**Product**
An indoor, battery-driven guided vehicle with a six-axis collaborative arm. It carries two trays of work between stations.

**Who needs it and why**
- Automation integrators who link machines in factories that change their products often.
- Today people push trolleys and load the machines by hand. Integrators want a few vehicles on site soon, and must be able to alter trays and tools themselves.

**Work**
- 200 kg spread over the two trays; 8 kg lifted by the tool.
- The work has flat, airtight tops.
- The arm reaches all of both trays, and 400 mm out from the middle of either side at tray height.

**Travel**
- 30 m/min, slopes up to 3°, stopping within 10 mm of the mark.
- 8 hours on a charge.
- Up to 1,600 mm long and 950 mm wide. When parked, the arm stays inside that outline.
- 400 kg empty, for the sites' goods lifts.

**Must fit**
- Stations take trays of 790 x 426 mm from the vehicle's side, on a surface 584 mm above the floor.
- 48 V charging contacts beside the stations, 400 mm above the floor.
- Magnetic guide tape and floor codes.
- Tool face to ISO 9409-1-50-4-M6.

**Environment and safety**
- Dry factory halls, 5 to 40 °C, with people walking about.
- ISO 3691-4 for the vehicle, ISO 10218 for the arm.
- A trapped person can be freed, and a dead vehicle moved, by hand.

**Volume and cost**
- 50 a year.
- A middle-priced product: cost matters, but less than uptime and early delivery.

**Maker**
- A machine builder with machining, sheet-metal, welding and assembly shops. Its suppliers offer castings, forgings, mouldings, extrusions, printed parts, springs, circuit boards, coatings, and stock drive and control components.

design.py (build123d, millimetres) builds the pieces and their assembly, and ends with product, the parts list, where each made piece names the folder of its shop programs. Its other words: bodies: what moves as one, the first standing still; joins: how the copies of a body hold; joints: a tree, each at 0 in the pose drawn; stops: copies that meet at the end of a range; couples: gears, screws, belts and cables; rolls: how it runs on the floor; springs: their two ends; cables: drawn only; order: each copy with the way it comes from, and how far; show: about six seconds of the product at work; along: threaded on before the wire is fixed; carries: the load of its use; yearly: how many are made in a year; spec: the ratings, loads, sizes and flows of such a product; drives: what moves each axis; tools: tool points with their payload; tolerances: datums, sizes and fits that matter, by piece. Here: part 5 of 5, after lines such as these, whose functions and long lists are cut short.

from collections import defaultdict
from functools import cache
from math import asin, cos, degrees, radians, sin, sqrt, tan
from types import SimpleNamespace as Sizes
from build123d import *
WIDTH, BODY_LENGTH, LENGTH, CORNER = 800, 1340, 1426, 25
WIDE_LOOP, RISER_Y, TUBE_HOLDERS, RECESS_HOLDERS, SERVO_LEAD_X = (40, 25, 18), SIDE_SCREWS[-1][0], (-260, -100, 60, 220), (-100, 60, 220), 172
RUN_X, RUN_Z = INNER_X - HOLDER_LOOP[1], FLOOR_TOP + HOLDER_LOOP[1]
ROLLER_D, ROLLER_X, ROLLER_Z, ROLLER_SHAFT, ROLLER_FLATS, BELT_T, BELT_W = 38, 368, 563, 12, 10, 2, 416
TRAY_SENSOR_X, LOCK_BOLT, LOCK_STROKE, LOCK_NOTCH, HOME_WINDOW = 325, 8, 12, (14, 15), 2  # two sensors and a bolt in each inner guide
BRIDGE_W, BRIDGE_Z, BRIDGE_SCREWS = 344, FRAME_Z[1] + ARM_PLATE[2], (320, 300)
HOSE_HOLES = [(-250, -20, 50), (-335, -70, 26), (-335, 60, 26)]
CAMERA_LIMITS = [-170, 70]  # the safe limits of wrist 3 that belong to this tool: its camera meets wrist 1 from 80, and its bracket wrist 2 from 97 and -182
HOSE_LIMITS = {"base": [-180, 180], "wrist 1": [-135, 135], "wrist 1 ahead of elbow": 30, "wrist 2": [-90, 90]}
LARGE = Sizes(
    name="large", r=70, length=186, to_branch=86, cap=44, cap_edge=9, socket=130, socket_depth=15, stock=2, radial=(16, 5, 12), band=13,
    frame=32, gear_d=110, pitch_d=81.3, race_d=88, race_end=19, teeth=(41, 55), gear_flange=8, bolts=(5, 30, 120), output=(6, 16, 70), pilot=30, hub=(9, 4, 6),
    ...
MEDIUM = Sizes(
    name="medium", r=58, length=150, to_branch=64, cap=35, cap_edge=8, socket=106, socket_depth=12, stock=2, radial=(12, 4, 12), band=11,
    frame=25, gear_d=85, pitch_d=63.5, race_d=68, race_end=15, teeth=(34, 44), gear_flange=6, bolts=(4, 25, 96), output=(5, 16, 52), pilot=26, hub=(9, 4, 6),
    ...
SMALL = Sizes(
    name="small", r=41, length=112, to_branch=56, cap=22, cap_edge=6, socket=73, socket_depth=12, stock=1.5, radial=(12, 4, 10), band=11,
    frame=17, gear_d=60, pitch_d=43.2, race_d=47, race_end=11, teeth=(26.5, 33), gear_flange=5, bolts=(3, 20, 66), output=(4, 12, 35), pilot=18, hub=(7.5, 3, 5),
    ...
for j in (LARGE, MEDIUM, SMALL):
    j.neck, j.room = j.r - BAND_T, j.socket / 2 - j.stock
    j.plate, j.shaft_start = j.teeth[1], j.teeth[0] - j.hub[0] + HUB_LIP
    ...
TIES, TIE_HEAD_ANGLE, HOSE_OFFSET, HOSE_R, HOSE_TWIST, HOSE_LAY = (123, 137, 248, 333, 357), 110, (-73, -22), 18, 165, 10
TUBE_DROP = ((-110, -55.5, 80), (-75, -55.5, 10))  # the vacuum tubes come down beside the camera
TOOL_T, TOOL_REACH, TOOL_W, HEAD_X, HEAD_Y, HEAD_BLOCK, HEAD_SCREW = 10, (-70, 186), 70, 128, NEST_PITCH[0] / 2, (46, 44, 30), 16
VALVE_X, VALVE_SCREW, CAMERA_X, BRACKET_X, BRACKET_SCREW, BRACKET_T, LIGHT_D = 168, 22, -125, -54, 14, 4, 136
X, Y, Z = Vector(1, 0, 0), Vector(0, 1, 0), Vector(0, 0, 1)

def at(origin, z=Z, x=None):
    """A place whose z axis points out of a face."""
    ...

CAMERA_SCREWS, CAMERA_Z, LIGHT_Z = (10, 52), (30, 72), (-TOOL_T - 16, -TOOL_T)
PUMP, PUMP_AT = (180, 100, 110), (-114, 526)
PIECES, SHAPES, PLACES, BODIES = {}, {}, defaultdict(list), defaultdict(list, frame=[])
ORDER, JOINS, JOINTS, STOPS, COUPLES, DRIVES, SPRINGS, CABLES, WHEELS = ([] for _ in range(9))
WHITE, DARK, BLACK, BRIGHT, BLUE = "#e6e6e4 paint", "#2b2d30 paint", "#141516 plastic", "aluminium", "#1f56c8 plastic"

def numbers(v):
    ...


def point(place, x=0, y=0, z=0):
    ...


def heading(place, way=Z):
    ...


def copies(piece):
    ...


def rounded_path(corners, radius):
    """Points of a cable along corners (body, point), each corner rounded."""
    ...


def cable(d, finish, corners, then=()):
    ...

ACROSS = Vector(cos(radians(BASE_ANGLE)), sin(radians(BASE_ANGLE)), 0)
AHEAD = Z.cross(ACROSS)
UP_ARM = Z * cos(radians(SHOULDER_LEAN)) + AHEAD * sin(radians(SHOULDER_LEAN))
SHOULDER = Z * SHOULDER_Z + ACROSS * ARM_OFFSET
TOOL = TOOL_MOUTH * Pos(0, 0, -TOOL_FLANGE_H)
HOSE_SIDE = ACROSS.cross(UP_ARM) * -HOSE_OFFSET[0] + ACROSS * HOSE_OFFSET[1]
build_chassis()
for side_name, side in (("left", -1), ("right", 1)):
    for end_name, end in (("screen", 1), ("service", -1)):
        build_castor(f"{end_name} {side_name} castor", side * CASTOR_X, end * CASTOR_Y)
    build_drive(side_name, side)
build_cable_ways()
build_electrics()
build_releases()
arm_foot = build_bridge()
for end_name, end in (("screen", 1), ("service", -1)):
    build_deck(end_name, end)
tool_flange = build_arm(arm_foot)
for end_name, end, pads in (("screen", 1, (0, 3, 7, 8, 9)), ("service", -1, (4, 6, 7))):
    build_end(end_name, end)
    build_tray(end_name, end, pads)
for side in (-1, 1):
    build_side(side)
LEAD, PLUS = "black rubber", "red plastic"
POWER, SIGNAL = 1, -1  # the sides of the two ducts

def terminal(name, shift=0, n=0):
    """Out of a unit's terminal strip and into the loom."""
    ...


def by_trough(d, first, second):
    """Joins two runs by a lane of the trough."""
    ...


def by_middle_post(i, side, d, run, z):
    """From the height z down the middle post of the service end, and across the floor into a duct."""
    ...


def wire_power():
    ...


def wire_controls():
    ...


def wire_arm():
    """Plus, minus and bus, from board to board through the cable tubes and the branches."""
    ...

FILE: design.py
def wire_hose():
    """Five black cables and two blue vacuum tubes, from the bridge over the arm to the tool."""
    beside = lambda across, ahead, z: ACROSS * across + AHEAD * ahead + Z * z
    tied = [("upper arm", SHOULDER + UP_ARM * h + HOSE_SIDE) for h in (TIES[0] + 7, TIES[2], TIES[4])]
    line = [("frame", Vector(-222, 55, 640)), ("frame", Vector(-170, 140, 668)), ("frame", Vector(-90, 235, 684)), ("frame", Vector(10, 345, 672)), ("frame", Vector(85, 362, 702)), ("turret", Vector(62, 298, 745)),
            ("turret", Vector(-25, 208, 788)), ("turret", Vector(-106, 110, 838)), ("upper arm", beside(126, -98, 868)), *tied,
            ("upper arm", beside(172, -22, 1245)), ("upper arm", beside(150, 6, 1312)), ("forearm", beside(133, 64, 1326)), ("forearm", beside(130, 125, 1293)), ("forearm", beside(135, 146, 1232)),
            ("forearm", beside(132, 166, 1160)), ("forearm", beside(112, 222, 1022)), ("forearm", beside(105, 275, 964)), ("wrist 2 link", beside(100, 358, 958)), ("wrist 2 link", beside(100, 454, 974)),
            ("hand", beside(104, 510, 938)), ("hand", beside(112, 492, 878))]
    ways = [UP_ARM if row in tied else ((line[min(k + 1, len(line) - 1)][1] - row[1]).normalized() if k + 1 < len(line) else Vector()).add((row[1] - line[k - 1][1]).normalized() if k else Vector()).normalized() for k, row in enumerate(line)]
    normals = [ways[0].cross(Z).normalized()]
    for way in ways[1:]:
        normals.append((normals[-1] - way * normals[-1].dot(way)).normalized())
    for k, finish in ((1, LEAD), (15, "white plastic"), (20, LEAD), (23, BLUE)):
        (body, centre), spokes = line[k], [normals[k].rotate(Axis((0, 0, 0), ways[k]), a) for a in range(0, 361, 60)]
        cable(2, finish, [], [(body, centre + spoke * (HOSE_LAY + 6), ways[k].cross(spoke)) for spoke in spokes])
    hand = lambda *p: ("hand", point(TOOL, *p))
    for n in range(7):
        blue, r, angle = n in (1, 2), HOSE_LAY * (n > 0), radians(60 * n + HOSE_TWIST)
        d, (x, y, _) = 8 if blue else 10, HOSE_HOLES[max(n - 4, 0)]
        x, y = (x + r * cos(angle), y + r * sin(angle)) if n < 5 else (x, y)
        path = [(body, p + u * (r * cos(angle)) + way.cross(u) * (r * sin(angle)), way) for (body, p), way, u in zip(line, ways, normals)]
        source = [(20 * n - 30 - SERVO_LEAD_X, PUMP_AT[1] - PUMP[1] / 2, RUN_Z + 10)] if blue else terminal("Vehicle controller", 10 * n - 30)
        inside = by_trough(d, by_middle_post(-1, SIGNAL, d, [(x, y, BRIDGE_Z + 8), (x, y, 500)], 455), source)
        offset = path[-1][1] - line[-1][1]
        if blue:
            across = TUBE_DROP[0][1] + 9 * (1.5 - n)
            tail = rounded_path([*(hand(u, across, w) for u, _, w in TUBE_DROP), hand(45, across, 10), hand(95, 15 - 10 * n, 13), hand(VALVE_X - 15, 15 - 10 * n, 13)], 26)[1:]
        else:
            tail = [("hand", point(TOOL, CAMERA_X, 0, CAMERA_Z[1]) + Vector(offset.X, offset.Y, 0), -Z)]
        cable(d, BLUE if blue else LEAD, inside[::-1], path[n > 4:] + tail)
    # the camera's red trigger wire leaves the bundle over the wrist, and white tape binds the two tubes beside the camera
    aside = [(body, p + ACROSS.cross(way).normalized() * (HOSE_LAY + 6), way) for (body, p), way in zip(line[-2:], ways[-2:])]
    cable(2, PLUS, [], [(*line[-3], ways[-3]), *aside, (*hand(CAMERA_X - 17, 0, CAMERA_Z[1]), -Z)])
    slope = Vector(*TUBE_DROP[1]) - Vector(*TUBE_DROP[0])
    for k in range(5):
        turn = TOOL * at(Vector(*TUBE_DROP[0]) + slope * (0.55 + 0.04 * k), slope.normalized(), Y)
        cable(3, "white plastic", [], [("hand", point(turn, 10 * cos(a), 6 * sin(a)), heading(turn, Vector(-10 * sin(a), 6 * cos(a)).normalized())) for a in map(radians, range(0, 361, 45))])
    for k in (-1, 1):
        cable(6, LEAD, [hand(VALVE_X - 6, k * 10, 30), hand(VALVE_X - 16, k * 24, 46), hand(HEAD_X, k * HEAD_Y, 46), hand(HEAD_X, k * HEAD_Y, 0)])
    cable(3, LEAD, [hand(CAMERA_X + 10, -20, 36), hand(CAMERA_X + 16, -28, 30), hand(CAMERA_X + 36, -28, LIGHT_Z[1])])


wire_power()
wire_controls()
wire_arm()
wire_hose()

if __name__ == "__main__":
    assembly = Compound(children=[
        *copies("Base plate"),  # Base plate
        *copies("Pivot lug"),  # Pivot lug
        *copies("Battery bearer"),  # Battery bearer
        *copies("Battery runner"),  # Battery runner
        *copies("Middle post"),  # Middle post
        *copies("Corner post"),  # Corner post
        *copies("Sill"),  # Sill
        *copies("Top rail"),  # Top rail
        *copies("Bridge tube"),  # Bridge tube
        *copies("Upper cross tube"),  # Upper cross tube
        *copies("Lower cross tube"),  # Lower cross tube
        *copies("Arm plate"),  # Arm plate
        *copies("Cable sleeve 40"),  # Cable sleeve 40
        *copies("Grommet 30"),  # Grommet 30
        *copies("Castor plate"),  # Castor plate
        *copies("Castor fork"),  # Castor fork
        *copies("Castor wheel"),  # Castor wheel
        *copies("Cap screw M8x16"),  # Cap screw M8x16
        *copies("Swing arm"),  # Swing arm
        *copies("Spring seat"),  # Spring seat
        *copies("Pivot boss"),  # Pivot boss
        *copies("Pivot bush"),  # Pivot bush
        *copies("Gearbox housing"),  # Gearbox housing
        *copies("Gearbox hub"),  # Gearbox hub
        *copies("Gearbox sun shaft"),  # Gearbox sun shaft
        *copies("Cap screw M8x25"),  # Cap screw M8x25
        *copies("Wheel servo case"),  # Wheel servo case
        *copies("Wheel servo rotor"),  # Wheel servo rotor
        *copies("Cap screw M5x16"),  # Cap screw M5x16
        *copies("Wheel rim"),  # Wheel rim
        *copies("Tyre"),  # Tyre
        *copies("Cap screw M6x50"),  # Cap screw M6x50
        *copies("Pivot screw"),  # Pivot screw
        *copies("Pivot nut"),  # Pivot nut
        *copies("Nut M10"),  # Nut M10
        *copies("Droop stop"),  # Droop stop
        *copies("Bump stop"),  # Bump stop
        *copies("Spring bolt"),  # Spring bolt
        *copies("Wheel spring"),  # Wheel spring
        *copies("Spring cap"),  # Spring cap
        *copies("Cable duct"),  # Cable duct
        *copies("Cable trough"),  # Cable trough
        *copies("Button screw M4x8"),  # Button screw M4x8
        *copies("Hose holder"),  # Hose holder
        *copies("Cable holder"),  # Cable holder
        *copies("Duct lid"),  # Duct lid
        *copies("Backplate"),  # Backplate
        *copies("Button screw M5x12"),  # Button screw M5x12
        *copies("Vehicle controller"),  # Vehicle controller
        *copies("Safety controller"),  # Safety controller
        *copies("Converter"),  # Converter
        *copies("Circuit protector"),  # Circuit protector
        *copies("Wheel driver"),  # Wheel driver
        *copies("Contactor"),  # Contactor
        *copies("Main fuse"),  # Main fuse
        *copies("Brake resistor"),  # Brake resistor
        *copies("Radio"),  # Radio
        *copies("Branch fuses"),  # Branch fuses
        *copies("Minus bar"),  # Minus bar
        *copies("Precharge relay"),  # Precharge relay
        *copies("Brake relay"),  # Brake relay
        *copies("Charge relay"),  # Charge relay
        *copies("Cap screw M4x8"),  # Cap screw M4x8
        *copies("Standoff M5x100"),  # Standoff M5x100
        *copies("Lacing bar"),  # Lacing bar
        *copies("Countersunk screw M5x16"),  # Countersunk screw M5x16
        *copies("Arm controller"),  # Arm controller
        *copies("Cap screw M5x10"),  # Cap screw M5x10
        *copies("Battery"),  # Battery
        *copies("Vacuum pump"),  # Vacuum pump
        *copies("Cap screw M5x12"),  # Cap screw M5x12
        *copies("Card reader"),  # Card reader
        *copies("Code camera"),  # Code camera
        *copies("Tape sensor"),  # Tape sensor
        *copies("Cap screw M4x10"),  # Cap screw M4x10
        *copies("Obstacle sensor"),  # Obstacle sensor
        *copies("Cap screw M4x12"),  # Cap screw M4x12
        *copies("Release base"),  # Release base
        *copies("Release lever"),  # Release lever
        *copies("Arm release box"),  # Arm release box
        *copies("Bridge cover"),  # Bridge cover
        *copies("Button screw M5x10"),  # Button screw M5x10
        *copies("Grommet 50"),  # Grommet 50
        *copies("Grommet 26"),  # Grommet 26
        *copies("Antenna"),  # Antenna
        *copies("Lamp nut"),  # Lamp nut
        *copies("Arm pad"),  # Arm pad
        *copies("Cap screw M10x80"),  # Cap screw M10x80
        *copies("Foot dowel"),  # Foot dowel
        *copies("Foot"),  # Foot
        *copies("Cap screw M8x35"),  # Cap screw M8x35
        *copies("Conveyor rail"),  # Conveyor rail
        *copies("Slider bed"),  # Slider bed
        *copies("Motor roller shaft"),  # Motor roller shaft
        *copies("Motor roller shell"),  # Motor roller shell
        *copies("Idler roller shaft"),  # Idler roller shaft
        *copies("Idler roller shell"),  # Idler roller shell
        *copies("Conveyor belt"),  # Conveyor belt
        *copies("Button screw M5x25"),  # Button screw M5x25
        *copies("Inner guide rail"),  # Inner guide rail
        *copies("Tray sensor"),  # Tray sensor
        *copies("Sensor nut"),  # Sensor nut
        *copies("Tray lock body"),  # Tray lock body
        *copies("Tray lock bolt"),  # Tray lock bolt
        *copies("Outer guide rail"),  # Outer guide rail
        *copies("Dowel 6x30"),  # Dowel 6x30
        *copies("Stop box"),  # Stop box
        *copies("Stop button guard"),  # Stop button guard
        *copies("Stop button head"),  # Stop button head
        *copies("Button nut"),  # Button nut
        *copies("Countersunk screw M4x30"),  # Countersunk screw M4x30
        *copies("Countersunk screw M5x80"),  # Countersunk screw M5x80
        *copies("Cable sleeve 110"),  # Cable sleeve 110
        *copies("Large motor cartridge"),  # Large motor cartridge
        *copies("Large wave washer"),  # Large wave washer
        *copies("Large stator"),  # Large stator
        *copies("Large rotor shaft"),  # Large rotor shaft
        *copies("Large rotor"),  # Large rotor
        *copies("Bearing 6806 inner ring"),  # Bearing 6806 inner ring
        *copies("Bearing 6806 outer ring"),  # Bearing 6806 outer ring
        *copies("Large bearing plate"),  # Large bearing plate
        *copies("Large shaft seal"),  # Large shaft seal
        *copies("Diamond pin 5x16.5"),  # Diamond pin 5x16.5
        *copies("Large wave generator"),  # Large wave generator
        *copies("Set screw M4x6"),  # Set screw M4x6
        *copies("Large brake"),  # Large brake
        *copies("Large brake disc"),  # Large brake disc
        *copies("Standoff M3x36"),  # Standoff M3x36
        *copies("Large encoder hub"),  # Large encoder hub
        *copies("Bearing 6704 inner ring"),  # Bearing 6704 inner ring
        *copies("Bearing 6704 outer ring"),  # Bearing 6704 outer ring
        *copies("Large motor encoder ring"),  # Large motor encoder ring
        *copies("Base housing"),  # Base housing
        *copies("Large output bearing outer ring"),  # Large output bearing outer ring
        *copies("Large circular spline"),  # Large circular spline
        *copies("Large output bearing inner ring"),  # Large output bearing inner ring
        *copies("Large flexspline"),  # Large flexspline
        *copies("Cap screw M5x30"),  # Cap screw M5x30
        *copies("Large output flange"),  # Large output flange
        *copies("Diamond pin 6x11"),  # Diamond pin 6x11
        *copies("Large cable tube"),  # Large cable tube
        *copies("Cap screw M6x16"),  # Cap screw M6x16
        *copies("Large joint encoder ring"),  # Large joint encoder ring
        *copies("Set screw M3x5"),  # Set screw M3x5
        *copies("Large drive board"),  # Large drive board
        *copies("Large motor encoder reader"),  # Large motor encoder reader
        *copies("Large joint encoder reader"),  # Large joint encoder reader
        *copies("Large bus connector"),  # Large bus connector
        *copies("Button screw M3x6"),  # Button screw M3x6
        *copies("Large cap gasket"),  # Large cap gasket
        *copies("Large cap"),  # Large cap
        *copies("Cap screw M3x12"),  # Cap screw M3x12
        *copies("Large seam ring"),  # Large seam ring
        *copies("Clocking pin"),  # Clocking pin
        *copies("Shoulder housing"),  # Shoulder housing
        *copies("Set screw M3x3"),  # Set screw M3x3
        *copies("Upper arm lower ring"),  # Upper arm lower ring
        *copies("Upper arm tube"),  # Upper arm tube
        *copies("Upper arm upper ring"),  # Upper arm upper ring
        *copies("Tube pin"),  # Tube pin
        *copies("Shoulder seam band"),  # Shoulder seam band
        *copies("Countersunk screw M5x20"),  # Countersunk screw M5x20
        *copies("Medium motor cartridge"),  # Medium motor cartridge
        *copies("Medium wave washer"),  # Medium wave washer
        *copies("Medium stator"),  # Medium stator
        *copies("Medium rotor shaft"),  # Medium rotor shaft
        *copies("Medium rotor"),  # Medium rotor
        *copies("Bearing 6805 inner ring"),  # Bearing 6805 inner ring
        *copies("Bearing 6805 outer ring"),  # Bearing 6805 outer ring
        *copies("Medium bearing plate"),  # Medium bearing plate
        *copies("Medium shaft seal"),  # Medium shaft seal
        *copies("Diamond pin 4x13.5"),  # Diamond pin 4x13.5
        *copies("Medium wave generator"),  # Medium wave generator
        *copies("Medium brake"),  # Medium brake
        *copies("Medium brake disc"),  # Medium brake disc
        *copies("Standoff M3x29"),  # Standoff M3x29
        *copies("Medium encoder hub"),  # Medium encoder hub
        *copies("Bearing 6703 inner ring"),  # Bearing 6703 inner ring
        *copies("Bearing 6703 outer ring"),  # Bearing 6703 outer ring
        *copies("Medium motor encoder ring"),  # Medium motor encoder ring
        *copies("Elbow housing"),  # Elbow housing
        *copies("Medium output bearing outer ring"),  # Medium output bearing outer ring
        *copies("Medium circular spline"),  # Medium circular spline
        *copies("Medium output bearing inner ring"),  # Medium output bearing inner ring
        *copies("Medium flexspline"),  # Medium flexspline
        *copies("Cap screw M4x25"),  # Cap screw M4x25
        *copies("Medium output flange"),  # Medium output flange
        *copies("Diamond pin 5x10"),  # Diamond pin 5x10
        *copies("Medium cable tube"),  # Medium cable tube
        *copies("Medium joint encoder ring"),  # Medium joint encoder ring
        *copies("Medium cap gasket"),  # Medium cap gasket
        *copies("Medium cap"),  # Medium cap
        *copies("Medium seam ring"),  # Medium seam ring
        *copies("Medium seam band"),  # Medium seam band
        *copies("Countersunk screw M4x12"),  # Countersunk screw M4x12
        *copies("Large seam band"),  # Large seam band
        *copies("Countersunk screw M5x12"),  # Countersunk screw M5x12
        *copies("Forearm bend"),  # Forearm bend
        *copies("Forearm ring"),  # Forearm ring
        *copies("Forearm tube"),  # Forearm tube
        *copies("Small seam band"),  # Small seam band
        *copies("Countersunk screw M4x10"),  # Countersunk screw M4x10
        *copies("Small motor cartridge"),  # Small motor cartridge
        *copies("Small wave washer"),  # Small wave washer
        *copies("Small stator"),  # Small stator
        *copies("Small rotor shaft"),  # Small rotor shaft
        *copies("Small rotor"),  # Small rotor
        *copies("Bearing 6803 inner ring"),  # Bearing 6803 inner ring
        *copies("Bearing 6803 outer ring"),  # Bearing 6803 outer ring
        *copies("Small bearing plate"),  # Small bearing plate
        *copies("Small shaft seal"),  # Small shaft seal
        *copies("Diamond pin 3x10.5"),  # Diamond pin 3x10.5
        *copies("Small wave generator"),  # Small wave generator
        *copies("Small brake"),  # Small brake
        *copies("Small brake disc"),  # Small brake disc
        *copies("Standoff M3x22"),  # Standoff M3x22
        *copies("Small encoder hub"),  # Small encoder hub
        *copies("Bearing 6701 inner ring"),  # Bearing 6701 inner ring
        *copies("Bearing 6701 outer ring"),  # Bearing 6701 outer ring
        *copies("Small motor encoder ring"),  # Small motor encoder ring
        *copies("Wrist housing"),  # Wrist housing
        *copies("Small output bearing outer ring"),  # Small output bearing outer ring
        *copies("Small circular spline"),  # Small circular spline
        *copies("Small output bearing inner ring"),  # Small output bearing inner ring
        *copies("Small flexspline"),  # Small flexspline
        *copies("Cap screw M3x20"),  # Cap screw M3x20
        *copies("Small output flange"),  # Small output flange
        *copies("Diamond pin 4x9"),  # Diamond pin 4x9
        *copies("Small cable tube"),  # Small cable tube
        *copies("Small joint encoder ring"),  # Small joint encoder ring
        *copies("Small drive board"),  # Small drive board
        *copies("Small motor encoder reader"),  # Small motor encoder reader
        *copies("Small joint encoder reader"),  # Small joint encoder reader
        *copies("Small bus connector"),  # Small bus connector
        *copies("Small cap gasket"),  # Small cap gasket
        *copies("Small cap"),  # Small cap
        *copies("Small seam ring"),  # Small seam ring
        *copies("Tool flange"),  # Tool flange
        *copies("Tool socket"),  # Tool socket
        *copies("Tool plate"),  # Tool plate
        *copies("Tool spigot"),  # Tool spigot
        *copies("Suction block"),  # Suction block
        *copies("Cap screw M5x20"),  # Cap screw M5x20
        *copies("Suction cup fitting"),  # Suction cup fitting
        *copies("Suction cup"),  # Suction cup
        *copies("Air fitting"),  # Air fitting
        *copies("Vacuum valve"),  # Vacuum valve
        *copies("Ring light"),  # Ring light
        *copies("Cap screw M4x16"),  # Cap screw M4x16
        *copies("Camera bracket"),  # Camera bracket
        *copies("Camera"),  # Camera
        *copies("Focus ring"),  # Focus ring
        *copies("Button screw M3x10"),  # Button screw M3x10
        *copies("Tool dowel"),  # Tool dowel
        *copies("Hose tie"),  # Hose tie
        *copies("Screen end panel"),  # Screen end panel
        *copies("Door stop"),  # Door stop
        *copies("Clinch nut M4"),  # Clinch nut M4
        *copies("Indicator lamp"),  # Indicator lamp
        *copies("Screen door"),  # Screen door
        *copies("Screen recess"),  # Screen recess
        *copies("Recess cheek"),  # Recess cheek
        *copies("Clinch nut M3"),  # Clinch nut M3
        *copies("Door stud"),  # Door stud
        *copies("Nut M4"),  # Nut M4
        *copies("Screen"),  # Screen
        *copies("Screen glass"),  # Screen glass
        *copies("Sounder"),  # Sounder
        *copies("Isolator"),  # Isolator
        *copies("Isolator knob"),  # Isolator knob
        *copies("Isolator nut"),  # Isolator nut
        *copies("Latch body"),  # Latch body
        *copies("Latch lever"),  # Latch lever
        *copies("Countersunk screw M3x8"),  # Countersunk screw M3x8
        *copies("Latch cam"),  # Latch cam
        *copies("Cam washer"),  # Cam washer
        *copies("Hinge frame leaf"),  # Hinge frame leaf
        *copies("Hinge door leaf"),  # Hinge door leaf
        *copies("Countersunk screw M4x8"),  # Countersunk screw M4x8
        *copies("Access cover"),  # Access cover
        *copies("Button screw M4x6"),  # Button screw M4x6
        *copies("Skirt"),  # Skirt
        *copies("Bumper carrier"),  # Bumper carrier
        *copies("Cable sleeve 45"),  # Cable sleeve 45
        *copies("Safety edge rail"),  # Safety edge rail
        *copies("Safety edge"),  # Safety edge
        *copies("End band"),  # End band
        *copies("Button screw M4x10"),  # Button screw M4x10
        *copies("Tray base"),  # Tray base
        *copies("Tray bar"),  # Tray bar
        *copies("Nest plate"),  # Nest plate
        *copies("Nest screw with thread lock"),  # Nest screw with thread lock
        *copies("Tray key"),  # Tray key
        *copies("Nest pad"),  # Nest pad
        *copies("Service end panel"),  # Service end panel
        *copies("Service door"),  # Service door
        *copies("Battery switch"),  # Battery switch
        *copies("Battery switch knob"),  # Battery switch knob
        *copies("Side panel"),  # Side panel
        *copies("Docking sensor cup"),  # Docking sensor cup
        *copies("Docking sensor eye"),  # Docking sensor eye
        *copies("Button screw M3x8"),  # Button screw M3x8
        *copies("Charging strip"),  # Charging strip
        *copies("Charging block"),  # Charging block
        *copies("Button screw M4x12"),  # Button screw M4x12
    ])

TRANSFER = 400  # the belt carries the tray half way out to a station
ROLLER_TURN = round(degrees(TRANSFER / (ROLLER_D / 2 + BELT_T)))
product = {
    "name": "Logistics robot: six-axis collaborative arm on a guided vehicle",
    "yearly": 50,
    "pieces": PIECES,
    "bodies": dict(BODIES),
    "joins": JOINS,
    "joints": JOINTS,
    "stops": STOPS,
    "couples": COUPLES,
    "drives": DRIVES,
    "springs": SPRINGS,
    "rolls": {"along": [0, -1, 0], "wheels": WHEELS},
    # the flange is rated 10 kg, of which the tool takes 2
    "tools": [{"on": tool_flange, "at": numbers(TOOL.position), "payload_kg": 8, "safe_limits": {**HOSE_LIMITS, "wrist 3": CAMERA_LIMITS}}],
    "tolerances": {"together": [[f"{j.name.capitalize()} {part}" for part in ("bearing plate", "motor cartridge")] for j in (LARGE, MEDIUM, SMALL)]},
    "cables": CABLES,
    "order": ORDER,
    "carries": [{"on": ["Nest plate-1", "Nest plate-2"], "newtons": 2000}],
    "show": [
        {"move": {"roll": 400}, "seconds": 1},
        {"move": {"shoulder": -12, "elbow": 45, "wrist 1": 33, "service tray lock": LOCK_STROKE}, "seconds": 0.6},
        {"move": {"base": 150, "wrist 2": 30, "wrist 3": 40, "service tray": TRANSFER, "service motor roller": ROLLER_TURN}, "seconds": 2},
        {"move": {"shoulder": -14, "elbow": 14, "wrist 1": 0, "wrist 2": 0}, "seconds": 0.6},
        {"move": {"shoulder": 0, "elbow": 40, "wrist 1": 40}, "seconds": 0.6},
        {"move": {"base": 0, "wrist 3": -45, "service tray": 0, "service motor roller": 0}, "seconds": 2},
        {"move": {"elbow": 0, "wrist 1": 0, "wrist 3": 0, "service tray lock": 0}, "seconds": 0.6},
    ],
    "spec": {"grams": 400000, "size": [WIDTH, LENGTH, None], "volts": 48, "run_hours": 8, "mates": [[tool_flange, "PCD 50"]],
             "flows": [{"of": "air", "bar": 0.8, "in": numbers(point(TOOL, HEAD_X, k * HEAD_Y, -TOOL_T - HEAD_BLOCK[2] - 10)), "out": numbers(point(TOOL, HEAD_X, k * HEAD_Y, 4)), "bore": 4} for k in (-1, 1)]},
}
